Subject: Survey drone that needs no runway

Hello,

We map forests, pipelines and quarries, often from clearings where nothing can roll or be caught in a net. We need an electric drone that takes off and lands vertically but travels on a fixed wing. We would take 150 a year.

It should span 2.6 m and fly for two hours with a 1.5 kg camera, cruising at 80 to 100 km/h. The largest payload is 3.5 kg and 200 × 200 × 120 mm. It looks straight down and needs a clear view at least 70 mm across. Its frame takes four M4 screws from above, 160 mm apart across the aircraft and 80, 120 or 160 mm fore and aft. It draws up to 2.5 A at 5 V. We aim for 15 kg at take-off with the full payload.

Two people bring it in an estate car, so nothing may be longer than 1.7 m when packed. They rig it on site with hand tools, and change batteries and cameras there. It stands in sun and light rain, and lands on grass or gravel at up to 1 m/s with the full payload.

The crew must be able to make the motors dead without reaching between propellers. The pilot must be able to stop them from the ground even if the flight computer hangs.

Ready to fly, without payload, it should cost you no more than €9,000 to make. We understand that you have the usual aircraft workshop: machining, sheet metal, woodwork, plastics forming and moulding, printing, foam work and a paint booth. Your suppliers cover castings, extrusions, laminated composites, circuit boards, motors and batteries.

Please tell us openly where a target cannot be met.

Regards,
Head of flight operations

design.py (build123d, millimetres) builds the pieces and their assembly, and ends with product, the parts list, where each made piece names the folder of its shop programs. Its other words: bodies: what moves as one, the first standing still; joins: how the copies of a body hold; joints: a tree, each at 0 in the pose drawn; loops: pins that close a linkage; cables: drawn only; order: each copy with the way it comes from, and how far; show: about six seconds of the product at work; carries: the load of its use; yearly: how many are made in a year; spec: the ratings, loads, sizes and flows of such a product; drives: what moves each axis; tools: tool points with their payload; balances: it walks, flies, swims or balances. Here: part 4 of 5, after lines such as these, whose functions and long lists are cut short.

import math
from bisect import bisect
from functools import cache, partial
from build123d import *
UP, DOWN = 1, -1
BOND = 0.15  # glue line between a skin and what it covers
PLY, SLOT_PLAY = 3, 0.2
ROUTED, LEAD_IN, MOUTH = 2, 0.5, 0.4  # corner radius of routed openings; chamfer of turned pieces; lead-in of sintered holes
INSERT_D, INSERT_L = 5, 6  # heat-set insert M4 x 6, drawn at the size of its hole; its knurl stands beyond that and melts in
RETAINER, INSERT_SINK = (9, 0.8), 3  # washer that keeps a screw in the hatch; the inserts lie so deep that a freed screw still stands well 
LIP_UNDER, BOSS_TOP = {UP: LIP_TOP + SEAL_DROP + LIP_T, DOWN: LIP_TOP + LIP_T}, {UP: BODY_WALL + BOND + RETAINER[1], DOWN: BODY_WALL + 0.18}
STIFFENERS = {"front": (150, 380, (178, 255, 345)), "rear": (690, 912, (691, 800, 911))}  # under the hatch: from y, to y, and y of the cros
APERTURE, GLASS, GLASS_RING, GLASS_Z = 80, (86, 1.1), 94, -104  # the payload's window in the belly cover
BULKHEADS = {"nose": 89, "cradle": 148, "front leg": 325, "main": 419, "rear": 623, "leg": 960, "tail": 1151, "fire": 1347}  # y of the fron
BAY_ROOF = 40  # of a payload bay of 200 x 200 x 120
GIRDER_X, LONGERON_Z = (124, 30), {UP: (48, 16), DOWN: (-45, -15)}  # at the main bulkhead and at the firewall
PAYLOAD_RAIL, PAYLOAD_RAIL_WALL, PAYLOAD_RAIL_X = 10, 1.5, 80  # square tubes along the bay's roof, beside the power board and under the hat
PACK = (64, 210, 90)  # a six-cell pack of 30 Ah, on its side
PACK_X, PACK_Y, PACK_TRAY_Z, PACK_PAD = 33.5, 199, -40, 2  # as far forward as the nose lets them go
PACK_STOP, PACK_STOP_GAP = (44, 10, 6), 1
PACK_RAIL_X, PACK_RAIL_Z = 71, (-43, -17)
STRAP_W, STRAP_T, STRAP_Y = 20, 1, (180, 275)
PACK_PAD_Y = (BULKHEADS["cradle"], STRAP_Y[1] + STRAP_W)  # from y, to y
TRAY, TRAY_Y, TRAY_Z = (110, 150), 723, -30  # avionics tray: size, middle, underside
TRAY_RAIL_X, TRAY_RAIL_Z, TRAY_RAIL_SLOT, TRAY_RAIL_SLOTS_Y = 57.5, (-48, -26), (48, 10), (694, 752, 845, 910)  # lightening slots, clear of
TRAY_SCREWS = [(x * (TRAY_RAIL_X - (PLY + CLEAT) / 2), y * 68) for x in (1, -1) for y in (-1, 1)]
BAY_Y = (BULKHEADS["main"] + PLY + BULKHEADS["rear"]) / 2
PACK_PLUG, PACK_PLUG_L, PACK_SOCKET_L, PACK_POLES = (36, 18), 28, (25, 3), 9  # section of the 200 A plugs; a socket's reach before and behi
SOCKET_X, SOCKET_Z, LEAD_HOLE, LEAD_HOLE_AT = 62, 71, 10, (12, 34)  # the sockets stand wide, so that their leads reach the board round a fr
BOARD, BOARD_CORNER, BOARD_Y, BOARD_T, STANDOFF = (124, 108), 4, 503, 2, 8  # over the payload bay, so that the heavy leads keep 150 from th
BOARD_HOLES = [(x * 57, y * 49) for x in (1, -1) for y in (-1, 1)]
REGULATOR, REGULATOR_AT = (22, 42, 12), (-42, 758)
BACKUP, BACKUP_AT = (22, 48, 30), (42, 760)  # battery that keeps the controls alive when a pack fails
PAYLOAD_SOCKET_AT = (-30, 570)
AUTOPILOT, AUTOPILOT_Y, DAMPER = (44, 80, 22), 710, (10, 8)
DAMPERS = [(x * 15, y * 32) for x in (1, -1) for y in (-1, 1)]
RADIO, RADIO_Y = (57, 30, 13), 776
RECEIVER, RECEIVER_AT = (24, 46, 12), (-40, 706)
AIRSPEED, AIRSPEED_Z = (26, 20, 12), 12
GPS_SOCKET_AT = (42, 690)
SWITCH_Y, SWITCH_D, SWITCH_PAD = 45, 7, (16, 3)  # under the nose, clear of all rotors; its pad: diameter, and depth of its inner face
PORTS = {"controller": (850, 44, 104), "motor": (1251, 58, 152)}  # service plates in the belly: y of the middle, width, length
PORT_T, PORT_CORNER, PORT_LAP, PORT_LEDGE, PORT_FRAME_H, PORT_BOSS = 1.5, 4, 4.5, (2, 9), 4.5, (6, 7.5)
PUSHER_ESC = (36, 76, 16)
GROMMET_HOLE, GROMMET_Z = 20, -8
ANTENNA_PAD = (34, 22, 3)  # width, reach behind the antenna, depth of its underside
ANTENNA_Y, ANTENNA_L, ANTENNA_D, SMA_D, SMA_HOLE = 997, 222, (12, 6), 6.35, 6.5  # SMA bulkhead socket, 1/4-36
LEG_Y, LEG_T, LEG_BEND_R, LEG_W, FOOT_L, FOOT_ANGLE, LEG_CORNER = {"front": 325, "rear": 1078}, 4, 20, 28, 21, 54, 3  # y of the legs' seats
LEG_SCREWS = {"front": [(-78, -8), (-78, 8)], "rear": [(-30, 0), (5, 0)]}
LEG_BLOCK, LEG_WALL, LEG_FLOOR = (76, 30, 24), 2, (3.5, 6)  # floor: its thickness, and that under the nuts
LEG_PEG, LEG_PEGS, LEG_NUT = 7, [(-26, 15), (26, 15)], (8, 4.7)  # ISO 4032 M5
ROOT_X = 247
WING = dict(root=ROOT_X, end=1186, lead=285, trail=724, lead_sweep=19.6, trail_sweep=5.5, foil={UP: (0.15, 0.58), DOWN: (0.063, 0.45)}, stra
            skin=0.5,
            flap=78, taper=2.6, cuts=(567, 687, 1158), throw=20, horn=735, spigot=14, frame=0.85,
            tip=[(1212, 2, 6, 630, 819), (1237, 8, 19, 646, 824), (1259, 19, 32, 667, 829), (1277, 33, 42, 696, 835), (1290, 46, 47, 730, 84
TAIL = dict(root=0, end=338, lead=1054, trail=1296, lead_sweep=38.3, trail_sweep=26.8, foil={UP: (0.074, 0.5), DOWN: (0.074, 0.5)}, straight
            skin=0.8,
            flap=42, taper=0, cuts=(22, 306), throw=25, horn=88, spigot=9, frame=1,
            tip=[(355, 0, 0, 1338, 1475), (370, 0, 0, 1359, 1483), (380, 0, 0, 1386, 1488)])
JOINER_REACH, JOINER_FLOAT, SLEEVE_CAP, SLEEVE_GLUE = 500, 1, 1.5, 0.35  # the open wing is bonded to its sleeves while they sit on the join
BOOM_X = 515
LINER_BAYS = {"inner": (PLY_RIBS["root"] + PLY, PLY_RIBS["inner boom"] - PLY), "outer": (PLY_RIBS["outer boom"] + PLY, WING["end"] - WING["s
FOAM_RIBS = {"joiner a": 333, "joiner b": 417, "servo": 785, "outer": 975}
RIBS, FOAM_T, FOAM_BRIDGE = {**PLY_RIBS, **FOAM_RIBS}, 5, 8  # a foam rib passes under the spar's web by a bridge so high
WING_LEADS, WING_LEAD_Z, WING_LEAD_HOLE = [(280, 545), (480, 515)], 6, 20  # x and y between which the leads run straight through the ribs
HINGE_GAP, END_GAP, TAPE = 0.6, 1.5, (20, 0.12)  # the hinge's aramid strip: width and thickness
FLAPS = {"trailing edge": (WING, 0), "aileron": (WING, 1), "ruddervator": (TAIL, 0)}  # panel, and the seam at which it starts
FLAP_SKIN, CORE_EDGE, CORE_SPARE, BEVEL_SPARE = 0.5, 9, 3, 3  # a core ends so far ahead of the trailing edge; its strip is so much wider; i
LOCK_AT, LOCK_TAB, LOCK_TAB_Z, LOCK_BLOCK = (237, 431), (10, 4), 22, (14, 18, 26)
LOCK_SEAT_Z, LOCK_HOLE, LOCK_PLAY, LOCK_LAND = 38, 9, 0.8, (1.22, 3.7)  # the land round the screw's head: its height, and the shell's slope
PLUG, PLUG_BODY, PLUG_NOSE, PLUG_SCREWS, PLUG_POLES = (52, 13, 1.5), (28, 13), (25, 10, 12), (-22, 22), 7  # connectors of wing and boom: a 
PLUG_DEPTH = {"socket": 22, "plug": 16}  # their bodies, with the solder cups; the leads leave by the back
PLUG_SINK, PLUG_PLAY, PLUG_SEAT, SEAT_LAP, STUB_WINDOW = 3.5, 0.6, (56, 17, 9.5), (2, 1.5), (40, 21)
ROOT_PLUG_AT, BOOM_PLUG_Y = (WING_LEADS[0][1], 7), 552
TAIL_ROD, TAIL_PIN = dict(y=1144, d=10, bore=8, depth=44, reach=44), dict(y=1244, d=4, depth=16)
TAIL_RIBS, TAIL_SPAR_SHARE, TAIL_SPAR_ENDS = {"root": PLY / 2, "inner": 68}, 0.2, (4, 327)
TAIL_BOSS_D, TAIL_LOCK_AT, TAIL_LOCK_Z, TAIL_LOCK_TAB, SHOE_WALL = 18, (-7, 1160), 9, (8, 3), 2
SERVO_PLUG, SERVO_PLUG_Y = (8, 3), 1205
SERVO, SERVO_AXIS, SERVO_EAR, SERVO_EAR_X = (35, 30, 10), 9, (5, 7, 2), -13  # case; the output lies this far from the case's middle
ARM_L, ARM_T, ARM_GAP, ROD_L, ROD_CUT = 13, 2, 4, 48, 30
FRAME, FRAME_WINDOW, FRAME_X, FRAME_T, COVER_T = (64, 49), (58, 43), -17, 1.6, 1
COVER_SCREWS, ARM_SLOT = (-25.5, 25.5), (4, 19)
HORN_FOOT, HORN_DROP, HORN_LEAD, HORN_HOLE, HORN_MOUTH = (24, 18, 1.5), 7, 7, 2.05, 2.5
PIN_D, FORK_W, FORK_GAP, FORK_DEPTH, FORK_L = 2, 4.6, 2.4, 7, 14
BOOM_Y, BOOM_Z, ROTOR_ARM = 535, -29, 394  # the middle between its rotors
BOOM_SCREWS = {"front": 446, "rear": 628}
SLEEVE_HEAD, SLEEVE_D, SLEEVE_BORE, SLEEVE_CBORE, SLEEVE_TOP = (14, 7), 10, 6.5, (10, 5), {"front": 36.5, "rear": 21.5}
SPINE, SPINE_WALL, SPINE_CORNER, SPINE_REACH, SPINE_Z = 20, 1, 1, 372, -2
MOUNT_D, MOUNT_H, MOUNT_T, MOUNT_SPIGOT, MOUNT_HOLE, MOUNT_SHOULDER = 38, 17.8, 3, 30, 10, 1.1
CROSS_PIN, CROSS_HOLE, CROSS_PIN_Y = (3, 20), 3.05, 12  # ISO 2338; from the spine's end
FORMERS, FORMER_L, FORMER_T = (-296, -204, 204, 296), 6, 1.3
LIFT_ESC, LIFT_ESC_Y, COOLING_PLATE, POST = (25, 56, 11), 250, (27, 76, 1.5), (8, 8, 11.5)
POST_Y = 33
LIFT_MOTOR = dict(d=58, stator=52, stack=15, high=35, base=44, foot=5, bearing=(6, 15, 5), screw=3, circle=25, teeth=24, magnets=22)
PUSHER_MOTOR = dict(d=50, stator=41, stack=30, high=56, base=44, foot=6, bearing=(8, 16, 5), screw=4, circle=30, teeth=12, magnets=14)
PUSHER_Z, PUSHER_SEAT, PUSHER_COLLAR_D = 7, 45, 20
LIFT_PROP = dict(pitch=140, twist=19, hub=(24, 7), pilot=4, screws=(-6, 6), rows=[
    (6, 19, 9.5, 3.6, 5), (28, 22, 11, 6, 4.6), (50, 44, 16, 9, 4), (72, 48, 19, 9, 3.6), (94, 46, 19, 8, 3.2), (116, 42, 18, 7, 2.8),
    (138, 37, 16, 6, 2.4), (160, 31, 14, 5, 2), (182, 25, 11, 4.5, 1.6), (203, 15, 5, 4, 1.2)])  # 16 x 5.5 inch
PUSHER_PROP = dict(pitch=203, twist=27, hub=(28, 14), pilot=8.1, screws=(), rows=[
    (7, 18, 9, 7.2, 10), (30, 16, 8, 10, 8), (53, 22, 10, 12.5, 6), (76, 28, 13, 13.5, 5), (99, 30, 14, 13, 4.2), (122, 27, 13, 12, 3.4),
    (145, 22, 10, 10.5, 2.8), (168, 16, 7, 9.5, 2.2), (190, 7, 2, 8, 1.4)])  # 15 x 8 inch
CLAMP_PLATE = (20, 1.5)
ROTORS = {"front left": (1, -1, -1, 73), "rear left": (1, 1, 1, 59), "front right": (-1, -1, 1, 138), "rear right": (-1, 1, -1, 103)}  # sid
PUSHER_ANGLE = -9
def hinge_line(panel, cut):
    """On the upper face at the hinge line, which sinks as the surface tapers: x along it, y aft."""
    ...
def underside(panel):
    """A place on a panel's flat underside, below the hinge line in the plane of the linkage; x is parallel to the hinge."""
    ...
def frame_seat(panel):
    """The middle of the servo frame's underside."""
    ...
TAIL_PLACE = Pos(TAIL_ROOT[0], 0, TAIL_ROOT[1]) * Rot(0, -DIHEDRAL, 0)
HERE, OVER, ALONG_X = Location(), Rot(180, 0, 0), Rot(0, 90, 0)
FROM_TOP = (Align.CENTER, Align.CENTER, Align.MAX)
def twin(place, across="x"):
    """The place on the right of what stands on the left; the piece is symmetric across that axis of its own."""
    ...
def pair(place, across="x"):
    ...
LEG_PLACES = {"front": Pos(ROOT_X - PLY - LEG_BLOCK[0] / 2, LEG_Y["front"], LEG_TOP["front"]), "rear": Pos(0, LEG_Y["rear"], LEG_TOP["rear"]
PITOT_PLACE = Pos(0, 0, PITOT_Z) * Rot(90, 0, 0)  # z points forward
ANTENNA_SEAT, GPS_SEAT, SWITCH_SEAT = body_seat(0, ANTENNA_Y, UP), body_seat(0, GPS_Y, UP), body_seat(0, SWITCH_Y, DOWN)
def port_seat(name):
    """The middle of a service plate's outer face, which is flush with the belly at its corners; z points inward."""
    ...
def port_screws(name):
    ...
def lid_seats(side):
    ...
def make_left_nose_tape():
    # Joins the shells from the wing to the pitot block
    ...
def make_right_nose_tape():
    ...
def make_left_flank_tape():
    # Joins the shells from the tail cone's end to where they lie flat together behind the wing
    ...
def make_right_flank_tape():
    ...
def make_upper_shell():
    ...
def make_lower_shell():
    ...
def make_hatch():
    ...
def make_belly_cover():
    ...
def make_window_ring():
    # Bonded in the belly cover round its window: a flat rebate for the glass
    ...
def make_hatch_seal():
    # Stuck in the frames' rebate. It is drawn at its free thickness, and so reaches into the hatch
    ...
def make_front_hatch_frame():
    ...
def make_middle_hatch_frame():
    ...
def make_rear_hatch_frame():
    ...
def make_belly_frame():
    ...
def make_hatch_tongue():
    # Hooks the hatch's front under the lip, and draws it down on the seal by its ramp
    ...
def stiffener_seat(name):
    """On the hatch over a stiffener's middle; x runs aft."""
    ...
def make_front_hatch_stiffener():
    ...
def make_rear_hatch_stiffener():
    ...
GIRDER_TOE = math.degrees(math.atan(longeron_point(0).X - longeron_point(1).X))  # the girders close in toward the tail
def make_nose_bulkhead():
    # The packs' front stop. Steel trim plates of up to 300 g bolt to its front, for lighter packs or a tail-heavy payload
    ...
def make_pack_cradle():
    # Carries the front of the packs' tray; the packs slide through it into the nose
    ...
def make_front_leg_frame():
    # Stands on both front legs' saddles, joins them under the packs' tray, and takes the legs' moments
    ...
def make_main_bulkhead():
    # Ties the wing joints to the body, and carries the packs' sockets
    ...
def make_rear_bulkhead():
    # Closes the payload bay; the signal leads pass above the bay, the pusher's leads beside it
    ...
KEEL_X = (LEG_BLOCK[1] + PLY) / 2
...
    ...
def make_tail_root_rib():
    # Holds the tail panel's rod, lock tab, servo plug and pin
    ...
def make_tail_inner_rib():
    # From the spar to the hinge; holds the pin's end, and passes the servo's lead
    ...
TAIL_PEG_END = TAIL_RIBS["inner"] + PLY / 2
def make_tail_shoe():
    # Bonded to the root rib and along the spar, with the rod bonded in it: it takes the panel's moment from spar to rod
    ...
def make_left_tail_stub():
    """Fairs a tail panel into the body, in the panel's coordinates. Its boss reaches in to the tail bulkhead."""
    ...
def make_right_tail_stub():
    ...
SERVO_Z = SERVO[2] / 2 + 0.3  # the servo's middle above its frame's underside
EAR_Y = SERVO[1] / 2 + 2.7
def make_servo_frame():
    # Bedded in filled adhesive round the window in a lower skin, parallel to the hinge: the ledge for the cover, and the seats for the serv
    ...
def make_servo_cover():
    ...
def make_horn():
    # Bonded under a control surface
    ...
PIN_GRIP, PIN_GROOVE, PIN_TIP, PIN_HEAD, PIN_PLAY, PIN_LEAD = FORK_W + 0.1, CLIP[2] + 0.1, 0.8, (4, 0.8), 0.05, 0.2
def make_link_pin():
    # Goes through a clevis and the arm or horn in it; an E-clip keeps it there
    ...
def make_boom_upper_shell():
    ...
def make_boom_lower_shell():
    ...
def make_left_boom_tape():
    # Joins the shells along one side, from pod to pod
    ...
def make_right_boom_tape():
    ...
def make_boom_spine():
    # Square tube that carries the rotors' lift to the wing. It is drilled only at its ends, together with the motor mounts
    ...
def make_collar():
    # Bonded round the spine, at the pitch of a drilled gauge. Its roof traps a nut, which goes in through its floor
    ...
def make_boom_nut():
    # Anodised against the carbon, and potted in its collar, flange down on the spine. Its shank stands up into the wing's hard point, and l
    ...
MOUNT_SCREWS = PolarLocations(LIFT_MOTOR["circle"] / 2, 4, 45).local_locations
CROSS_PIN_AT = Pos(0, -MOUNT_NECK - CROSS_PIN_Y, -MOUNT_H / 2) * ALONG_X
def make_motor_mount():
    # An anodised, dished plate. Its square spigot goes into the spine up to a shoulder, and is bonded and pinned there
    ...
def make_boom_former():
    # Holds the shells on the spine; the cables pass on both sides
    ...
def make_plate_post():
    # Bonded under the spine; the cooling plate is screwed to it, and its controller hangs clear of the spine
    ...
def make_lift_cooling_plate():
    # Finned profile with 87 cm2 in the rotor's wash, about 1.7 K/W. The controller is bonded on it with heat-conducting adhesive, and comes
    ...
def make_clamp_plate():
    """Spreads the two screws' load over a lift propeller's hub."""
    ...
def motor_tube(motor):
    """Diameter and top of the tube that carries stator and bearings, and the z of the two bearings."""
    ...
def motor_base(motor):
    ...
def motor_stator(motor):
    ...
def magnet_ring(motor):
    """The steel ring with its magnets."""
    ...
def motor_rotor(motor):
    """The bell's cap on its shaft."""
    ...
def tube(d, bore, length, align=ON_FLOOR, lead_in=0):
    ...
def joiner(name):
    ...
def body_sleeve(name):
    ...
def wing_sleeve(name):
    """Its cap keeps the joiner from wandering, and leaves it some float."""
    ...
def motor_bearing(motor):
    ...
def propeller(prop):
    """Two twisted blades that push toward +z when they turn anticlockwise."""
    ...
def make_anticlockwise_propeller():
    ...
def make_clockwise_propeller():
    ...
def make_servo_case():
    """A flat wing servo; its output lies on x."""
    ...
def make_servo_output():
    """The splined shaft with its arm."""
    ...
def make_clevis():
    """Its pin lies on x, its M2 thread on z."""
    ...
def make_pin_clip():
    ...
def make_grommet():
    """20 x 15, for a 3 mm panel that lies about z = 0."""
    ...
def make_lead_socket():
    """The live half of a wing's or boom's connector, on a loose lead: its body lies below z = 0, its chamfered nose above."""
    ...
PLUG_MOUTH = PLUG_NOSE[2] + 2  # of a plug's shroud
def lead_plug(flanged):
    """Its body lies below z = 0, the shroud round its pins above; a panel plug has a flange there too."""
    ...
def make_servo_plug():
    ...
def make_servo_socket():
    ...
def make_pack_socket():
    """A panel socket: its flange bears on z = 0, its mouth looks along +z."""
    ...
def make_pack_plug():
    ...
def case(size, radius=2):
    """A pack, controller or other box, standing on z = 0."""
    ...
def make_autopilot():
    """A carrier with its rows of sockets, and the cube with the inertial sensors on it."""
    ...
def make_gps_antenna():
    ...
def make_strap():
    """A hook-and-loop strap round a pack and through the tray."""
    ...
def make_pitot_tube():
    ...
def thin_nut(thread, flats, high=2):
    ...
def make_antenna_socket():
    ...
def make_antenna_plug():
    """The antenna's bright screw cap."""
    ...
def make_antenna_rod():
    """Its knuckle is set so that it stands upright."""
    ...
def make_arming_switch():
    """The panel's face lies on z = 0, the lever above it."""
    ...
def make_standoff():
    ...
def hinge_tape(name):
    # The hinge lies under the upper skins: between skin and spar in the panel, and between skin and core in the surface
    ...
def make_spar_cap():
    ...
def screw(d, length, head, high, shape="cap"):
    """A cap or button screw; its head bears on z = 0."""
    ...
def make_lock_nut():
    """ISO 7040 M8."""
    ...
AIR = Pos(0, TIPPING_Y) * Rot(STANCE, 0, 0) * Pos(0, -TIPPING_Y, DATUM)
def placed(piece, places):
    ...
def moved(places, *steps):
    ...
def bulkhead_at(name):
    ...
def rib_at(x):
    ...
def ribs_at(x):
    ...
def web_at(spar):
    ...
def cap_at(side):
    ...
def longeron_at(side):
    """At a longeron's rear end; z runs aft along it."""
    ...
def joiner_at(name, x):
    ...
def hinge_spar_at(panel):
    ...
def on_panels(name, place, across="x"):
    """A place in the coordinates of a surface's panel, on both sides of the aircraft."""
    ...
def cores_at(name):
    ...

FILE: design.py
def skins_at(name, side):
    return on_panels(name, flap_place(name) * flap_face(name, side), "z")


def tapes_at(name):
    return on_panels(name, hinge_line(FLAPS[name][0], sum(flap_ends(name)) / 2))


def surfaces(place, across="x"):
    """A place at each control surface: the two ailerons, then the two ruddervators."""
    return pair(place(WING), across) + pair(TAIL_PLACE * place(TAIL), across)


def servo_at(panel):
    return frame_seat(panel) * Pos(-FRAME_X, SERVO_AXIS, SERVO_Z)


def hinge_at(panel):
    return hinge_line(panel, panel["horn"]) * Pos(0, HINGE_GAP / 2, -(panel["skin"] + FLAP_SKIN + BOND) / 2)


def rod_at(panel, share=0.0, x=0.0):
    """On the pushrod's line, at a share of the way from the arm's pin to the horn's; z points to the horn."""
    drop = panel["frame"] + SERVO_Z - ARM_L + BOND + HORN_DROP
    return servo_at(panel) * Pos(x, ROD_L * share, -ARM_L - drop * share) * Rot(-90 - math.degrees(math.atan2(drop, ROD_L)), 0, 0)


LID_SEATS = lid_seats(UP) + lid_seats(DOWN)
GIRDERS = pair(Pos(GIRDER_X[0], BULKHEADS["main"]) * Rot(0, 0, 90 + GIRDER_TOE) * Rot(90, 0, 0), "z")
LONGERONS = pair(longeron_at(UP)) + pair(longeron_at(DOWN))
CLEATS = [Pos(x, TRAY_Y + y, TRAY_Z) for x, y in TRAY_SCREWS]
LEGS, LEG_KINDS = pair(LEG_PLACES["front"], "y") + [LEG_PLACES["rear"]], ("front", "front", "rear")
LEG_HOLES = [leg * Pos(*at) for leg, kind in zip(LEGS, LEG_KINDS) for at in LEG_SCREWS[kind]]
PACKS = pair(Pos(PACK_X, PACK_Y, PACK_TRAY_Z))
PACK_SOCKETS = pair(Pos(SOCKET_X, BULKHEADS["main"], SOCKET_Z) * Rot(90, 0, 0))
DECK = TRAY_Z + PLY
POWER_DECK = BAY_ROOF + PAYLOAD_RAIL + PLY
PAYLOAD_RAILS = pair(Pos(PAYLOAD_RAIL_X, BAY_Y, BAY_ROOF + PAYLOAD_RAIL / 2))
BOARD_AT, AUTOPILOT_AT = Pos(0, BOARD_Y, POWER_DECK + STANDOFF), Pos(0, AUTOPILOT_Y, DECK + DAMPER[1])
STANDOFFS = [Pos(x, BOARD_Y + y, POWER_DECK) for x, y in BOARD_HOLES]
GPS_SOCKET = Pos(*GPS_SOCKET_AT, DECK + SERVO_PLUG[1] / 2 + 1) * Rot(0, 0, 90)
AIRSPEED_AT = Pos(0, BULKHEADS["nose"], AIRSPEED_Z) * Rot(90, 0, 0)
PAYLOAD_SOCKET = Pos(*PAYLOAD_SOCKET_AT, POWER_DECK + SERVO_PLUG[1] / 2 + 1)
PUSHER_ESC_AT = port_seat("controller") * Pos(0, 0, PORT_T)
PORT_SCREW_SEATS = [port_seat(name) * at * OVER for name in PORTS for at in port_screws(name)]
PUSHER_AT = Pos(0, BULKHEADS["fire"], PUSHER_Z) * Rot(90, 0, 0)  # z points forward
PUSHER_HUB = PUSHER_AT * Rot(0, 0, PUSHER_ANGLE) * Pos(0, 0, -PUSHER_SEAT - PUSHER_PROP["hub"][1])
MATED = Pos(0, 0, PLUG_MOUTH) * OVER
ROOT_PLUGS = pair(rib_at(ROOT_X + PLUG_SINK) * Pos(*ROOT_PLUG_AT) * OVER)
TAILS = pair(TAIL_PLACE)
CLEVISES = surfaces(rod_at) + surfaces(lambda panel: rod_at(panel, 1) * OVER)
LINK_PINS = [at for end in (0, 1) for at in surfaces(lambda panel: rod_at(panel, end, FORK_W / 2) * ALONG_X, "y")]
BOOMS = pair(Pos(BOOM_X, BOOM_Y, BOOM_Z))
SPINES = moved(BOOMS, Pos(0, 0, SPINE_Z))
COLLARS = [at for y in BOOM_SCREWS.values() for at in moved(SPINES, Pos(0, y - BOOM_Y))]
BOOM_SOCKETS = pair(Pos(BOOM_X, BOOM_PLUG_Y, WING_LEAD_Z) * Rot(-90, 0, 90), "y")
BOOM_SLEEVES = {name: pair(Pos(BOOM_X, y, SLEEVE_TOP[name])) for name, y in BOOM_SCREWS.items()}
BOOM_ENDS = moved(SPINES, Rot(0, 0, 180), HERE)  # y points to the rotor: front left, rear left, front right, rear right
MOUNTS = moved(BOOM_ENDS, Pos(0, ROTOR_ARM, MOUNT_H / 2))
LIFT_ESCS = moved(BOOM_ENDS, Pos(0, LIFT_ESC_Y, -SPINE / 2 - POST[2]))
BELLS = [Pos(mount.position) * Rot(0, 0, angle) for mount, (_, _, _, angle) in zip(MOUNTS, ROTORS.values())]
HUBS = moved(BELLS, Pos(0, 0, LIFT_MOTOR["high"]))
CLAMPS = moved(HUBS, Pos(0, 0, LIFT_PROP["hub"][1]))


def hubs(sense):
    return [hub for hub, rotor in zip(HUBS, ROTORS.values()) if rotor[2] == sense]


def bearing_seats(motor):
    return [Pos(0, 0, z) for z in motor_tube(motor)[2]]


if __name__ == "__main__":
    button_m4, button_m3, tapping = screw(4, 8, 7.6, 2.2, "button"), screw(3, 6, 5.7, 1.65, "button"), screw(2.2, 6.5, 4.2, 1.83, "button")
    insert, socket = tube(INSERT_D, 4, INSERT_L, FROM_TOP), make_lead_socket()
    assembly = Compound(children=[
        AIR * make_lower_shell(),  # Lower shell-1
        AIR * make_upper_shell(),  # Upper shell-1
        AIR * make_left_nose_tape(),  # Left nose tape-1
        AIR * make_right_nose_tape(),  # Right nose tape-1
        AIR * make_left_flank_tape(),  # Left flank tape-1
        AIR * make_right_flank_tape(),  # Right flank tape-1
        AIR * make_hatch(),  # Hatch-1
        AIR * make_belly_cover(),  # Belly cover-1
        AIR * make_window_ring(),  # Window ring-1
        AIR * Pos(0, BAY_Y, GLASS_Z) * tube(GLASS[0], 0, GLASS[1]),  # Window glass-1
        AIR * make_hatch_tongue(),  # Hatch tongue-1
        AIR * stiffener_seat("front") * make_front_hatch_stiffener(),  # Front hatch stiffener-1
        AIR * stiffener_seat("rear") * make_rear_hatch_stiffener(),  # Rear hatch stiffener-1
        AIR * make_front_hatch_frame(),  # Front hatch frame-1
        AIR * make_middle_hatch_frame(),  # Middle hatch frame-1
        AIR * make_rear_hatch_frame(),  # Rear hatch frame-1
        AIR * make_belly_frame(),  # Belly frame-1
        AIR * make_hatch_seal(),  # Hatch seal-1
        *placed(insert, [seat * Pos(0, 0, -BOSS_TOP[side] - INSERT_SINK) for side in (UP, DOWN) for seat in lid_seats(side)]),  # Lid insert
        *placed(screw(4, 10, 7.6, 2.2, "button"), LID_SEATS),  # Lid screw
        *placed(tube(RETAINER[0], 4, RETAINER[1]), moved(lid_seats(UP), Pos(0, 0, -BOSS_TOP[UP]))),  # Screw retainer
        AIR * bulkhead_at("nose") * make_nose_bulkhead(),  # Nose bulkhead-1
        AIR * bulkhead_at("cradle") * make_pack_cradle(),  # Pack cradle-1
        AIR * bulkhead_at("front leg") * make_front_leg_frame(),  # Front leg frame-1
        AIR * bulkhead_at("main") * make_main_bulkhead(),  # Main bulkhead-1
        AIR * bulkhead_at("rear") * make_rear_bulkhead(),  # Rear bulkhead-1
        AIR * bulkhead_at("leg") * make_leg_bulkhead(),  # Leg bulkhead-1
        AIR * bulkhead_at("tail") * make_tail_bulkhead(),  # Tail bulkhead-1
        AIR * bulkhead_at("tail") * Pos(0, GROMMET_Z) * make_grommet(),  # Grommet-1
        AIR * bulkhead_at("fire") * make_firewall(),  # Firewall-1
        *placed(make_longeron(), LONGERONS),  # Longeron
        *placed(make_bay_web(), GIRDERS),  # Bay web
        *placed(make_middle_web(), GIRDERS),  # Middle web
        *placed(make_aft_web(), GIRDERS),  # Aft web
        *placed(make_pack_rail(), ribs_at(PACK_RAIL_X)),  # Pack rail
        *placed(make_tray_rail(), ribs_at(TRAY_RAIL_X)),  # Tray rail
        *placed(make_keel(), ribs_at(KEEL_X)),  # Keel
        AIR * Pos(0, PACK_TRAY_Y, PACK_TRAY_Z) * make_pack_tray(),  # Pack tray-1
        *placed(make_pack_stop(), moved(PACKS, Pos(0, PACK[1] / 2 + PACK_STOP_GAP))),  # Pack stop
        AIR * Pos(0, BOARD_Y, POWER_DECK - PLY) * make_power_tray(),  # Power tray-1
        *placed(make_payload_rail(), PAYLOAD_RAILS),  # Payload rail
        AIR * Pos(0, TRAY_Y, TRAY_Z) * make_avionics_tray(),  # Avionics tray-1
        *placed(make_cleat(), CLEATS),  # Cleat
        *placed(insert, CLEATS),  # Cleat insert
        *placed(button_m4, moved(CLEATS, Pos(0, 0, PLY))),  # Tray screw
        *placed(make_stub_rib(), ribs_at(ROOT_X - PLY / 2)),  # Stub rib
        AIR * joiner_at("main", -ROOT_X) * body_sleeve("main"),  # Main body sleeve-1
        AIR * joiner_at("rear", -ROOT_X) * body_sleeve("rear"),  # Rear body sleeve-1
        AIR * joiner_at("main", -JOINER_REACH) * joiner("main"),  # Main joiner-1
        AIR * joiner_at("rear", -JOINER_REACH) * joiner("rear"),  # Rear joiner-1

        *placed(make_lock_block(), pair(Pos(*LOCK_AT, LOCK_SEAT_Z))),  # Lock block
        *placed(screw(4, 20, 7.6, 2.2, "button"), pair(Pos(*LOCK_AT, LOCK_SEAT_Z))),  # Wing lock screw
        AIR * LEGS[0] * make_left_leg_saddle(),  # Left leg saddle-1
        AIR * twin(LEGS[0]) * make_right_leg_saddle(),  # Right leg saddle-1
        AIR * LEGS[2] * make_leg_block(),  # Leg block-1
        *placed(thin_nut(5, *LEG_NUT), moved(LEG_HOLES, Pos(0, 0, LEG_FLOOR[1]))),  # Leg nut
        *placed(make_front_leg(), LEGS[:2]),  # Front leg
        AIR * LEGS[2] * make_rear_leg(),  # Rear leg-1
        *placed(make_sole(), [at * sole_at(kind) for at, kind in zip(LEGS, LEG_KINDS)]),  # Sole
        *placed(screw(5, 16, 9.5, 2.75, "button"), moved(LEG_HOLES, Pos(0, 0, -LEG_T) * OVER)),  # Leg screw
        AIR * make_pitot_block(),  # Pitot block-1
        AIR * PITOT_PLACE * make_pitot_sleeve(),  # Pitot sleeve-1
        AIR * PITOT_PLACE * make_pitot_tube(),  # Pitot tube-1
        # Supply and avionics
        *placed(make_pack_pad(), pair(Pos(PACK_X, sum(PACK_PAD_Y) / 2, PACK_TRAY_Z))),  # Pack pad
        *placed(case(PACK, 4), moved(PACKS, Pos(0, 0, PACK_PAD))),  # Pack
        *placed(make_strap(), moved(PACKS, *[Pos(0, y - PACK_Y, (PACK[2] + PACK_PAD - PLY) / 2) for y in STRAP_Y])),  # Strap
        *placed(make_pack_socket(), PACK_SOCKETS),  # Pack socket
        *placed(make_pack_plug(), moved(PACK_SOCKETS, Pos(0, 0, PACK_SOCKET_L[0]))),  # Pack plug
        AIR * BOARD_AT * make_power_board(),  # Power board-1
        AIR * BOARD_AT * Pos(0, 0, BOARD_T) * make_terminal_cover(),  # Terminal cover-1
        *placed(make_standoff(), STANDOFFS),  # Standoff
        *placed(button_m3, moved(STANDOFFS, Pos(0, 0, -PLY) * OVER)),  # Standoff screw
        *placed(button_m3, moved(STANDOFFS, Pos(0, 0, STANDOFF + BOARD_T))),  # Board screw
        *placed(tube(DAMPER[0], 0, DAMPER[1]), [Pos(x, AUTOPILOT_Y + y, DECK) for x, y in DAMPERS]),  # Damper
        AIR * AUTOPILOT_AT * make_autopilot(),  # Autopilot-1
        AIR * Pos(0, RADIO_Y, DECK) * case(RADIO),  # Radio-1
        AIR * Pos(*RECEIVER_AT, DECK) * case(RECEIVER),  # Receiver-1
        AIR * Pos(*REGULATOR_AT, DECK) * case(REGULATOR),  # Servo regulator-1
        AIR * Pos(*BACKUP_AT, DECK) * case(BACKUP),  # Backup battery-1
        AIR * PAYLOAD_SOCKET * make_servo_socket(),  # Payload socket-1
        AIR * AIRSPEED_AT * case(AIRSPEED),  # Airspeed sensor-1
        AIR * GPS_SEAT * make_gps_antenna(),  # Satellite antenna-1
        AIR * GPS_SOCKET * make_servo_socket(),  # Satellite socket-1
        AIR * GPS_SOCKET * make_servo_plug(),  # Satellite plug-1
        AIR * make_antenna_pad(),  # Antenna pad-1
        AIR * ANTENNA_SEAT * Pos(0, 0, -ANTENNA_PAD[2]) * make_antenna_socket(),  # Antenna socket-1
        AIR * ANTENNA_SEAT * thin_nut(SMA_D, 8),  # Antenna nut-1
        AIR * ANTENNA_SEAT * Pos(0, 0, 2) * make_antenna_plug(),  # Antenna cap-1
        AIR * ANTENNA_SEAT * Pos(0, 0, 18) * make_antenna_rod(),  # Antenna rod-1
        AIR * make_switch_pad(),  # Switch pad-1
        AIR * SWITCH_SEAT * make_arming_switch(),  # Arming switch-1
        AIR * SWITCH_SEAT * thin_nut(SWITCH_D, 10),  # Switch nut-1
        *placed(make_connector_seat(), ROOT_PLUGS),  # Connector seat
        *placed(socket, moved(ROOT_PLUGS, MATED)),  # Root socket
        *placed(lead_plug(flanged=True), ROOT_PLUGS),  # Root plug
        *placed(tapping, moved(ROOT_PLUGS, *[Pos(x, 0, PLUG[2]) for x in PLUG_SCREWS])),  # Connector screw
        # Pusher
        AIR * make_controller_port_frame(),  # Controller port frame-1
        AIR * make_motor_port_frame(),  # Motor port frame-1
        AIR * port_seat("controller") * make_controller_plate(),  # Controller plate-1
        AIR * port_seat("motor") * make_motor_plate(),  # Motor plate-1
        *placed(tapping, PORT_SCREW_SEATS),  # Port screw
        AIR * PUSHER_ESC_AT * case(PUSHER_ESC),  # Pusher controller-1
        AIR * PUSHER_AT * motor_base(PUSHER_MOTOR),  # Pusher base-1
        AIR * PUSHER_AT * motor_stator(PUSHER_MOTOR),  # Pusher stator-1
        *placed(motor_bearing(PUSHER_MOTOR), moved([PUSHER_AT], *bearing_seats(PUSHER_MOTOR))),  # Pusher bearing
        AIR * PUSHER_AT * magnet_ring(PUSHER_MOTOR),  # Pusher magnet ring-1
        AIR * PUSHER_AT * motor_rotor(PUSHER_MOTOR),  # Pusher rotor-1
        *placed(button_m4, [bulkhead_at("fire") * at * Pos(0, 0, -PLY / 2) * OVER for at in FIREWALL_SCREWS]),  # Pusher screw
        AIR * PUSHER_HUB * propeller(PUSHER_PROP),  # Pusher propeller-1
        AIR * PUSHER_HUB * OVER * tube(16, 8.4, 1.6),  # Propeller washer-1
        AIR * PUSHER_HUB * OVER * Pos(0, 0, 1.6) * make_lock_nut(),  # Propeller nut-1
        # Wings
        AIR * make_left_wing_lower_skin(),  # Left wing lower skin-1
        AIR * make_left_wing_upper_skin(),  # Left wing upper skin-1
        AIR * make_right_wing_lower_skin(),  # Right wing lower skin-1
        AIR * make_right_wing_upper_skin(),  # Right wing upper skin-1
        AIR * make_left_inner_lower_liner(),  # Left inner lower liner-1
        AIR * make_left_inner_upper_liner(),  # Left inner upper liner-1
        AIR * make_left_outer_lower_liner(),  # Left outer lower liner-1
        AIR * make_left_outer_upper_liner(),  # Left outer upper liner-1
        AIR * make_right_inner_lower_liner(),  # Right inner lower liner-1
        AIR * make_right_inner_upper_liner(),  # Right inner upper liner-1
        AIR * make_right_outer_lower_liner(),  # Right outer lower liner-1
        AIR * make_right_outer_upper_liner(),  # Right outer upper liner-1
        AIR * make_left_wing_tape(),  # Left wing tape-1
        AIR * make_right_wing_tape(),  # Right wing tape-1
        AIR * make_left_wing_tip(),  # Left wing tip-1
        AIR * make_right_wing_tip(),  # Right wing tip-1
        *placed(make_root_rib(), ribs_at(RIBS["root"])),  # Root rib
        *placed(make_joiner_rib_a(), ribs_at(RIBS["joiner a"])),  # Joiner rib A
        *placed(make_joiner_rib_b(), ribs_at(RIBS["joiner b"])),  # Joiner rib B
        *placed(make_inner_boom_rib(), ribs_at(RIBS["inner boom"])),  # Inner boom rib
        *placed(make_outer_boom_rib(), ribs_at(RIBS["outer boom"])),  # Outer boom rib
        *placed(make_servo_rib(), ribs_at(RIBS["servo"])),  # Servo rib
        *placed(make_outer_rib(), ribs_at(RIBS["outer"])),  # Outer rib
        *placed(make_stringer(), pair(web_at(STRINGER), "z")),  # Stringer
        *placed(make_root_web(), pair(web_at(SPAR), "z")),  # Root web
        *placed(make_spar_web(), pair(web_at(SPAR), "z")),  # Spar web
        *placed(make_spar_cap(), pair(cap_at(DOWN), "y") + pair(cap_at(UP), "y")),  # Spar cap
        *placed(wing_sleeve("main"), pair(joiner_at("main", ROOT_X))),  # Main wing sleeve
        *placed(wing_sleeve("rear"), pair(joiner_at("rear", ROOT_X))),  # Rear wing sleeve
        *placed(make_lock_tab(), pair(Pos(*LOCK_AT, LOCK_TAB_Z), "z")),  # Lock tab
        *placed(make_front_hard_point(), pair(Pos(BOOM_X, BOOM_SCREWS["front"]))),  # Front hard point
        *placed(make_rear_hard_point(), pair(Pos(BOOM_X, BOOM_SCREWS["rear"]))),  # Rear hard point
        *placed(make_front_boom_sleeve(), BOOM_SLEEVES["front"]),  # Front boom sleeve
        *placed(make_rear_boom_sleeve(), BOOM_SLEEVES["rear"]),  # Rear boom sleeve
        *placed(make_plug_clip(), pair(Pos(BOOM_X, BOOM_PLUG_Y - PLUG_DEPTH["socket"] / 2, WING_LEAD_Z))),  # Plug clip
        *placed(socket, BOOM_SOCKETS),  # Boom socket
        *placed(make_aileron_spar(), pair(hinge_spar_at(WING), "z")),  # Aileron spar
        AIR * cores_at("trailing edge")[0] * make_left_trailing_edge_core(),  # Left trailing edge core-1
        AIR * cores_at("trailing edge")[1] * make_right_trailing_edge_core(),  # Right trailing edge core-1
        *placed(make_trailing_edge_lower_skin(), skins_at("trailing edge", DOWN)),  # Trailing edge lower skin
        *placed(make_trailing_edge_upper_skin(), skins_at("trailing edge", UP)),  # Trailing edge upper skin
        AIR * cores_at("aileron")[0] * make_left_aileron_core(),  # Left aileron core-1
        AIR * cores_at("aileron")[1] * make_right_aileron_core(),  # Right aileron core-1
        *placed(make_aileron_lower_skin(), skins_at("aileron", DOWN)),  # Aileron lower skin
        *placed(make_aileron_upper_skin(), skins_at("aileron", UP)),  # Aileron upper skin
        *placed(hinge_tape("aileron"), tapes_at("aileron")),  # Aileron hinge
        # Tail
        AIR * TAILS[0] * make_left_tail_stub(),  # Left tail stub-1
        AIR * TAILS[1] * make_right_tail_stub(),  # Right tail stub-1
        AIR * TAILS[0] * make_left_tail_lower_skin(),  # Left tail lower skin-1
        AIR * TAILS[0] * make_left_tail_upper_skin(),  # Left tail upper skin-1
        AIR * TAILS[1] * make_right_tail_lower_skin(),  # Right tail lower skin-1
        AIR * TAILS[1] * make_right_tail_upper_skin(),  # Right tail upper skin-1
        *placed(make_tail_tape(), pair(TAIL_PLACE, "z")),  # Tail tape
        AIR * TAILS[0] * make_left_tail_tip(),  # Left tail tip-1
        AIR * TAILS[1] * make_right_tail_tip(),  # Right tail tip-1
        *placed(make_tail_root_rib(), pair(TAIL_PLACE * rib_at(TAIL_RIBS["root"]), "z")),  # Tail root rib
        *placed(make_tail_inner_rib(), pair(TAIL_PLACE * rib_at(TAIL_RIBS["inner"]), "z")),  # Tail inner rib
        *placed(make_tail_spar(), pair(TAIL_PLACE * web_at(TAIL_SPAR), "z")),  # Tail spar
        *placed(make_tail_shoe(), pair(TAIL_PLACE, "z")),  # Tail shoe
        *placed(tube(TAIL_ROD["d"], TAIL_ROD["bore"], TAIL_ROD["depth"] + TAIL_ROD["reach"], lead_in=LEAD_IN), pair(TAIL_PLACE * Pos(-TAIL_ROD["depth"], TAIL_ROD["y"]) * ALONG_X)),  # Tail rod
        *placed(make_tail_lock_tab(), pair(TAIL_PLACE * Pos(*TAIL_LOCK_AT), "z")),  # Tail lock tab
        *placed(tube(TAIL_PIN["d"], 0, TAIL_PIN["depth"] + TAIL_PEG_END, lead_in=LEAD_IN), pair(TAIL_PLACE * Pos(-TAIL_PIN["depth"], TAIL_PIN["y"]) * ALONG_X)),  # Tail pin
        *placed(screw(3, 12, 5.7, 1.65, "button"), pair(TAIL_PLACE * Pos(*TAIL_LOCK_AT, TAIL_LOCK_Z))),  # Tail lock screw
        *placed(make_servo_plug(), pair(TAIL_PLACE * Pos(0, SERVO_PLUG_Y), "y")),  # Servo plug
        *placed(make_servo_socket(), pair(TAIL_PLACE * Pos(0, SERVO_PLUG_Y), "y")),  # Servo socket
        *placed(make_ruddervator_spar(), pair(TAIL_PLACE * hinge_spar_at(TAIL), "z")),  # Ruddervator spar
        *placed(make_ruddervator_core(), cores_at("ruddervator")),  # Ruddervator core
        *placed(make_ruddervator_lower_skin(), skins_at("ruddervator", DOWN)),  # Ruddervator lower skin
        *placed(make_ruddervator_upper_skin(), skins_at("ruddervator", UP)),  # Ruddervator upper skin
        *placed(hinge_tape("ruddervator"), tapes_at("ruddervator")),  # Ruddervator hinge
        # Servos and linkages
        *placed(make_servo_frame(), surfaces(frame_seat)),  # Servo frame
        *placed(make_servo_case(), surfaces(servo_at, "z")),  # Servo case
        *placed(make_servo_output(), surfaces(servo_at, "y")),  # Servo output
        *placed(tapping, moved(surfaces(lambda panel: servo_at(panel) * Pos(SERVO_EAR_X, -SERVO_AXIS, -SERVO_EAR[2] / 2) * OVER), Pos(0, EAR_Y), Pos(0, -EAR_Y))),  # Servo screw
        *placed(make_servo_cover(), surfaces(lambda panel: frame_seat(panel) * Pos(0, 0, -COVER_T / 2), "z")),  # Servo cover
        *placed(tapping, moved(surfaces(frame_seat), *[Pos(x, 0, -COVER_T) * OVER for x in COVER_SCREWS])),  # Cover screw
        *placed(make_horn(), surfaces(lambda panel: underside(panel) * Pos(0, 0, -BOND))),  # Horn
        *placed(make_clevis(), CLEVISES),  # Clevis
        *placed(thin_nut(2, 4, 1.6), moved(CLEVISES, Pos(0, 0, FORK_L))),  # Rod nut
        *placed(tube(2, 0, ROD_CUT, FROM_TOP), surfaces(lambda panel: rod_at(panel, 0.5) * Pos(0, 0, ROD_CUT / 2))),  # Pushrod
        *placed(make_link_pin(), LINK_PINS),  # Link pin
        *placed(make_pin_clip(), moved(LINK_PINS, Pos(0, 0, -PIN_GRIP - PIN_GROOVE))),  # Pin clip
        # Booms and lift drives
        *placed(make_boom_lower_shell(), BOOMS),  # Boom lower shell
        *placed(make_boom_upper_shell(), BOOMS),  # Boom upper shell
        *placed(make_left_boom_tape(), BOOMS),  # Left boom tape
        *placed(make_right_boom_tape(), BOOMS),  # Right boom tape
        *placed(make_boom_spine(), SPINES),  # Boom spine
        *placed(make_collar(), COLLARS),  # Collar
        *placed(make_boom_former(), moved(BOOMS, *[Pos(0, y) * Rot(90, 0, 0) for y in FORMERS])),  # Boom former
        *placed(make_boom_nut(), moved(COLLARS, Pos(0, 0, SPINE / 2) * OVER)),  # Boom nut
        *placed(screw(5, 40, 8.5, 5), moved(BOOM_SLEEVES["front"], Pos(0, 0, -SLEEVE_CBORE[1]))),  # Front boom screw
        *placed(screw(5, 25, 8.5, 5), moved(BOOM_SLEEVES["rear"], Pos(0, 0, -SLEEVE_CBORE[1]))),  # Rear boom screw
        *placed(lead_plug(flanged=False), moved(BOOM_SOCKETS, MATED)),  # Boom plug
        *placed(case(LIFT_ESC), LIFT_ESCS),  # Lift controller
        *placed(make_plate_post(), moved(LIFT_ESCS, Pos(0, -POST_Y), Pos(0, POST_Y))),  # Plate post
        *placed(make_lift_cooling_plate(), LIFT_ESCS),  # Lift cooling plate
        *placed(tapping, moved(LIFT_ESCS, *[Pos(0, y, -COOLING_PLATE[2]) * OVER for y in (-POST_Y, POST_Y)])),  # Plate screw
        *placed(make_motor_mount(), MOUNTS),  # Motor mount
        *placed(tube(CROSS_PIN[0], 0, CROSS_PIN[1], lead_in=0.3), moved(MOUNTS, CROSS_PIN_AT * Pos(0, 0, -CROSS_PIN[1] / 2))),  # Cross pin
        *placed(motor_base(LIFT_MOTOR), MOUNTS),  # Lift base
        *placed(motor_stator(LIFT_MOTOR), MOUNTS),  # Lift stator
        *placed(motor_bearing(LIFT_MOTOR), moved(MOUNTS, *bearing_seats(LIFT_MOTOR))),  # Lift bearing
        *placed(magnet_ring(LIFT_MOTOR), BELLS),  # Lift magnet ring
        *placed(motor_rotor(LIFT_MOTOR), BELLS),  # Lift rotor
        *placed(screw(3, 8, 5.5, 3), moved(MOUNTS, *[at * Pos(0, 0, -MOUNT_T) * OVER for at in MOUNT_SCREWS])),  # Motor screw
        *placed(make_anticlockwise_propeller(), hubs(1)),  # Anticlockwise propeller
        *placed(make_clockwise_propeller(), hubs(-1)),  # Clockwise propeller
        *placed(make_clamp_plate(), CLAMPS),  # Clamp plate
        *placed(screw(3, 12, 5.5, 3), moved(CLAMPS, *[Pos(x, 0, CLAMP_PLATE[1]) for x in LIFT_PROP["screws"]])),  # Propeller screw
    ])


# ---------------------------------------------------------------- The product: pieces

WHITE, BLACK = "white paint", "black plastic"
SIDES = ((1, "Left", 1), (2, "Right", -1))  # number of the copy, name, sign of x
X, Y, Z = Vector(1, 0, 0), Vector(0, 1, 0), Vector(0, 0, 1)


def made(material, finish, *names):
    return {name: {"folder": name.lower().replace(" ", "_"), "material": material, "finish": finish} for name in names}


def handed(*names):
    return [f"{side} {name}" for name in names for _, side, _ in SIDES]


def bought(what, material, finish, grams, **more):
    return {"bought": what, "material": material, "finish": finish, "grams": grams, **more}


def standard(code, *names, finish="stainless steel"):
    return {name: {"bought": code, "finish": finish} for name in names}


def thread(d, pitch, x, y, z0, z1, male=False):
    return {"male": male, "d": d, "pitch": pitch, "from": [x, y, z0], "to": [x, y, z1]}


def motor_parts(name, what, motor, grams, rotor_threads):
    holes = [thread(motor["screw"], {3: 0.5, 4: 0.7}[motor["screw"]], *tuple(at.position)[:2], 0, motor["foot"]) for at in PolarLocations(motor["circle"] / 2, 4, 45).local_locations]
    looks = {"base": ("aluminium 6061-T6", "black paint"), "stator": ("copper", "copper"), "bearing": ("bearing steel 100Cr6", "steel"),
             "magnet ring": ("mild steel S235", "black paint"), "rotor": ("aluminium 7075-T6", "aluminium")}
    parts = {f"{name} {part}": bought(what, *look, mass) for (part, look), mass in zip(looks.items(), grams)}
    parts[f"{name} base"]["threads"], parts[f"{name} rotor"]["threads"] = holes, rotor_threads
    return parts


HATCH_FRAMES = ("Front hatch frame", "Middle hatch frame", "Rear hatch frame")
HATCH_STIFFENERS = [f"{name.capitalize()} hatch stiffener" for name in STIFFENERS]
JOINER_RIBS = [f"Joiner rib {name[-1].upper()}" for name in FOAM_RIBS if name.startswith("joiner")]
LINERS = [f"{bay} {face} liner" for face in ("lower", "upper") for bay in LINER_BAYS]
FLAP_SKINS = [f"{name.capitalize()} {face} skin" for name in FLAPS for face in ("lower", "upper")]
CARBON = ("carbon fibre", BLACK)
SERVO_UNIT = "wing servo 30 x 10 x 35, steel gears, 8.4 V, 1.0 N m"
ANTENNA_UNIT = "rod antenna 900 MHz with SMA plug"
TAPE_ROLL = "woven glass joining tape 0.4 thick, off the roll, laid in epoxy"
PIECES = {
    **made("ABS", WHITE, "Lower shell", "Upper shell", "Hatch", "Belly cover", "Boom lower shell", "Boom upper shell", "Servo cover", "Motor plate",
           *handed("wing lower skin", "wing upper skin", "tail lower skin", "tail upper skin"), *FLAP_SKINS),
    **made("ABS", "white plastic", *HATCH_STIFFENERS),

    **made("PA12", WHITE, *handed("wing tip", "tail tip", "tail stub", "leg saddle"), "Leg block", "Horn"),
    **made("PA12", "white plastic", "Hatch tongue", *HATCH_FRAMES, "Belly frame", "Window ring", "Controller port frame", "Motor port frame", "Antenna pad", "Switch pad", "Cleat", "Pack stop",
           "Lock block", "Pitot block", "Connector seat", "Front hard point", "Rear hard point", "Tail shoe", "Servo frame", "Collar", "Boom former", "Plate post", "Plug clip", "Terminal cover"),
    **made("plywood", "birch", "Nose bulkhead", "Pack cradle", "Front leg frame", "Main bulkhead", "Rear bulkhead", "Leg bulkhead", "Tail bulkhead", "Bay web", "Middle web", "Aft web", "Pack rail", "Tray rail", "Keel",
           "Pack tray", "Power tray", "Avionics tray", "Stub rib", "Root rib", "Inner boom rib", "Outer boom rib", "Root web", "Spar web", "Tail root rib", "Tail inner rib", "Tail spar"),
    **made("foam", "white plastic", *JOINER_RIBS, "Servo rib", "Outer rib", "Stringer", *handed(*LINERS, "trailing edge core", "aileron core"), "Ruddervator core"),  # rigid structural foam with closed cells
    **made("plywood", WHITE, "Aileron spar", "Ruddervator spar"),
    **made("aluminium 7075-T6", WHITE, "Front leg", "Rear leg"),
    **made("aluminium 5052-H32", "aluminium", "Controller plate"),
    **made("aluminium 5052-H32", "anodised aluminium", "Firewall"),
    **made("aluminium 6063-T6", "anodised aluminium", "Lift cooling plate", "Payload rail"),
    **made("aluminium 6061-T6", "black anodised aluminium", "Clamp plate"),
    **made("aluminium 6061-T6", "aluminium", "Lock tab", "Tail lock tab", "Pitot sleeve", "Front boom sleeve", "Rear boom sleeve"),
    **made("aluminium 6061-T6", "anodised aluminium", "Motor mount"),
    **made("aluminium 7075-T6", "anodised aluminium", "Boom nut"),
    **made("brass C360", "brass", "Link pin"),
    **made("foam", "black rubber", "Pack pad"),
    **made("rubber EPDM", "grey rubber", "Sole"),
    **made("FR4", "green", "Power board"),
    # Every screw in a metal thread has a locking patch to DIN 267-28, which its code does not name
    **standard("INSERT M4x6", "Lid insert", "Cleat insert", finish="brass"),
    **standard("ISO7380 M4x8", "Tray screw", "Pusher screw"),
    **standard("ISO7380 M4x10", "Lid screw"),
    **standard("ISO2338 3x20", "Cross pin"),
    **standard("ISO7380 M5x16", "Leg screw"),
    **standard("ISO4032 M5", "Leg nut"),
    **standard("ISO7380 M4x20", "Wing lock screw"),
    **standard("ISO7380 M3x6", "Standoff screw", "Board screw"),
    **standard("ISO7380 M3x12", "Tail lock screw"),
    **standard("ISO4762 M3x8", "Motor screw"),
    **standard("ISO4762 M3x12", "Propeller screw", finish="blackened steel"),
    **standard("ISO4762 M5x40", "Front boom screw"),
    **standard("ISO4762 M5x25", "Rear boom screw"),
    **standard("TAPPING 2.2x6.5", "Servo screw", "Cover screw", "Plate screw", "Port screw", "Connector screw"),
    **standard("DIN6799 1.5", "Pin clip"),
    **standard("ISO7089 M8", "Propeller washer"),
    **standard("ISO7040 M8", "Propeller nut"),
    **standard(f"ROD M2x{ROD_CUT}", "Pushrod"),
    **standard("ISO4032 M2", "Rod nut"),
    "Standoff": bought("brass spacer 8 long, 5.5 across flats, tapped M3 through", "brass", "brass", 1.4, threads=[thread(3, 0.5, 0, 0, z, STANDOFF / 2) for z in (0, STANDOFF)]),
    "Screw retainer": bought("nylon retaining washer for M4, 9 x 0.8", "PA6", "white plastic", 0.05, threads=[thread(4, 0.7, 0, 0, RETAINER[1], 0)]),
    "Hatch seal": bought("self-adhesive sealing tape of soft EPDM foam with half-closed cells, 5 kPa at 25 % at most, 5 x 2", "foam", "black rubber", 2.6, flexible=True),
    "Main joiner": bought("carbon tube 25 x 23 x 1000", *CARBON, 117),
    "Rear joiner": bought("carbon tube 12 x 10 x 1000", *CARBON, 54),
    "Main body sleeve": bought("carbon sleeve tube 26 x 25.1 x 494", *CARBON, 28),
    "Rear body sleeve": bought("carbon sleeve tube 13 x 12.2 x 494", *CARBON, 12),
    # A wing sleeve is cut from tube and closed with a bonded disc; it is drawn as one piece
    "Main wing sleeve": bought("carbon sleeve tube 26 x 25.1 x 255.5, capped", *CARBON, 16),
    "Rear wing sleeve": bought("carbon sleeve tube 13 x 12.2 x 255.5, capped", *CARBON, 6.6),
    "Boom spine": bought("square carbon tube 20 x 20 x 1, 744 long", *CARBON, 87),
    "Longeron": bought("pultruded square carbon tube 5 x 5, bore 4, 940 long", *CARBON, 18),
    "Spar cap": bought("pultruded carbon strip 8 x 2", *CARBON, 24),
    "Tail rod": bought("carbon tube 10 x 8 x 88", *CARBON, 3.9),
    "Tail pin": bought("pultruded carbon rod 4", *CARBON, 1.7),
    **{name: bought(TAPE_ROLL, "fabric", "white plastic", grams) for part, grams in (("nose", 5), ("flank", 6.5), ("wing", 17), ("boom", 7.5)) for name in handed(f"{part} tape")},
    "Tail tape": bought(TAPE_ROLL, "fabric", "white plastic", 4),
    "Window glass": bought("coated optical glass 86 x 1.1", "glass", "clear", 16),
    "Aileron hinge": bought("aramid hinge tape 20 x 469", "fabric", WHITE, 1.6, flexible=True),
    "Ruddervator hinge": bought("aramid hinge tape 20 x 315", "fabric", WHITE, 1.1, flexible=True),
    **motor_parts("Lift", "brushless outrunner motor 5215, 260 KV, for twelve cells, 30 A and 45 A for seconds", LIFT_MOTOR, (24, 122, 4, 64, 32), [thread(3, 0.5, x, 0, LIFT_MOTOR["high"], LIFT_MOTOR["high"] - 5) for x in LIFT_PROP["screws"]]),
    **motor_parts("Pusher", "brushless outrunner motor 4130, 250 KV, for twelve cells, 45 A", PUSHER_MOTOR, (30, 175, 4, 90, 62), [thread(8, 1.25, 0, 0, -PUSHER_SEAT - 27, -PUSHER_SEAT - 12, male=True)]),
    "Anticlockwise propeller": bought("carbon propeller 16 x 5.5 inch, anticlockwise", *CARBON, 27),
    "Clockwise propeller": bought("carbon propeller 16 x 5.5 inch, clockwise", *CARBON, 27),
    "Pusher propeller": bought("beech propeller 15 x 8 inch", "beech", "grey paint", 42),
    "Lift controller": bought("brushless motor controller 60 V 60 A, opto-isolated, potted", "aluminium", BLACK, 55),
    "Pusher controller": bought("brushless motor controller 60 V 120 A, opto-isolated, potted", "aluminium", BLACK, 110),
    "Servo case": bought(SERVO_UNIT, "aluminium", "black paint", 25),
    "Servo output": bought(SERVO_UNIT, "aluminium", "aluminium", 3),
    "Clevis": bought("clevis M2 for a 2 mm pin", "aluminium", "aluminium", 0.5, threads=[thread(2, 0.4, 0, 0, FORK_L, FORK_DEPTH)]),
    "Pack": bought("lithium pack, six cells, 22.2 V 30 Ah, with protection and thermistor", "lithium cells", "blue plastic", 2600),
    "Servo regulator": bought("switching regulator, 9.5 to 60 V in, 8.4 V 8 A out", "aluminium", BLACK, 30),
    "Backup battery": bought("lithium pack, three cells, 11.1 V 0.6 Ah, 12 A, with protection, on hook-and-loop tape", "lithium cells", "blue plastic", 65),
    "Grommet": bought("rubber grommet for a 20 mm hole, 20 x 15, 3 mm panel", "rubber", "black rubber", 2.17, flexible=True),
    "Strap": bought("hook-and-loop strap 20 x 400", "fabric", "black rubber", 5, flexible=True),
    "Pack socket": bought("panel socket, two 10 mm poles, 200 A and 300 A for a minute", "PA6-GF30", BLACK, 26),
    "Pack plug": bought("anti-spark plug, two 10 mm poles, 200 A and 300 A for a minute", "PA6-GF30", BLACK, 24),
    **dict.fromkeys(("Root socket", "Boom socket"), bought("keyed cable socket with solder cups, 2 x 100 A and 6 signals", "PA6-GF30", BLACK, 13)),
    "Root plug": bought("keyed panel plug with solder cups, 2 x 100 A and 6 signals", "PA6-GF30", BLACK, 17),
    "Boom plug": bought("keyed cable plug with solder cups, 2 x 100 A and 6 signals", "PA6-GF30", BLACK, 16),
    "Satellite socket": bought("keyed socket, 6 pins", "PA6", BLACK, 0.6),
    "Satellite plug": bought("keyed plug, 6 pins", "PA6", BLACK, 0.5),
    "Servo plug": bought("servo plug, 3 pins", "PA6", BLACK, 0.5),
    **dict.fromkeys(("Servo socket", "Payload socket"), bought("servo socket, 3 pins", "PA6", BLACK, 0.6)),
    "Autopilot": bought("autopilot with inertial sensors and barometer, 5 V 2.5 W", "aluminium", "dark grey paint", 75),
    "Damper": bought("adhesive gel damper 10 x 8", "silicone", "blue rubber", 0.7),
    "Radio": bought("data radio 900 MHz, 5 V 5 W", "aluminium", "aluminium", 30),
    "Receiver": bought("radio control receiver 2.4 GHz with a switching output, 5 V 0.5 W", "ABS", BLACK, 12),
    "Airspeed sensor": bought("differential pressure sensor, 5 V", "ABS", BLACK, 6),
    "Pitot tube": bought("pitot-static tube 6 x 100", "aluminium", "aluminium", 6),
    "Satellite antenna": bought("satellite receiver with patch antenna and compass, 5 V", "ABS", BLACK, 24),
    "Antenna socket": bought("SMA bulkhead socket", "brass", "brass", 4, threads=[thread(SMA_D, 0.7, 0, 0, 11, 0, male=True)]),
    "Antenna nut": bought("SMA nut 1/4-36", "brass", "brass", 0.5, threads=[thread(SMA_D, 0.7, 0, 0, 0, 2)]),
    "Antenna cap": bought(ANTENNA_UNIT, "brass", "chrome", 8, threads=[thread(SMA_D, 0.7, 0, 0, 0, 8.5)]),
    "Antenna rod": bought(ANTENNA_UNIT, "TPE", BLACK, 20),
    "Arming switch": bought("sealed changeover switch M7 with a locking lever, 60 V", "brass", BLACK, 7, threads=[thread(SWITCH_D, 0.75, 0, 0, 4, -SWITCH_PAD[1], male=True)]),
    "Switch nut": bought("panel nut M7 x 0.75", "brass", "chrome", 0.8, threads=[thread(SWITCH_D, 0.75, 0, 0, 0, 2)]),
}


def copies(name, *numbers):
    return [f"{name}-{n}" for n in numbers or (1,)]


def run(name, count, n=1):
    """The nth set of so many copies."""
    return copies(name, *range(count * (n - 1) + 1, count * n + 1))


def of(n, *names):
    return [f"{name}-{n}" for name in names]


def point(at):
    """A place or point of the aircraft, in the frame of the floor."""
    return [round(v, 3) for v in (AIR * (at if isinstance(at, Location) else Pos(at))).position]


def axis(place, way=Z):
    return Vector(tuple((Location((0, 0, 0), place.orientation) * Pos(way)).position))


def listed(way):
    return [round(v, 5) for v in way]


def aimed(way):
    """A direction or move of the aircraft, in the frame of the floor."""
    return listed(axis(AIR, Vector(way)))


# ---------------------------------------------------------------- The product: joins

WING_RIBS = (*JOINER_RIBS, "Outer boom rib", "Servo rib", "Outer rib")  # these stand in the lower skin before the spar goes in


def join(how, one, *others):
    return [[one, other, how] for other in others]
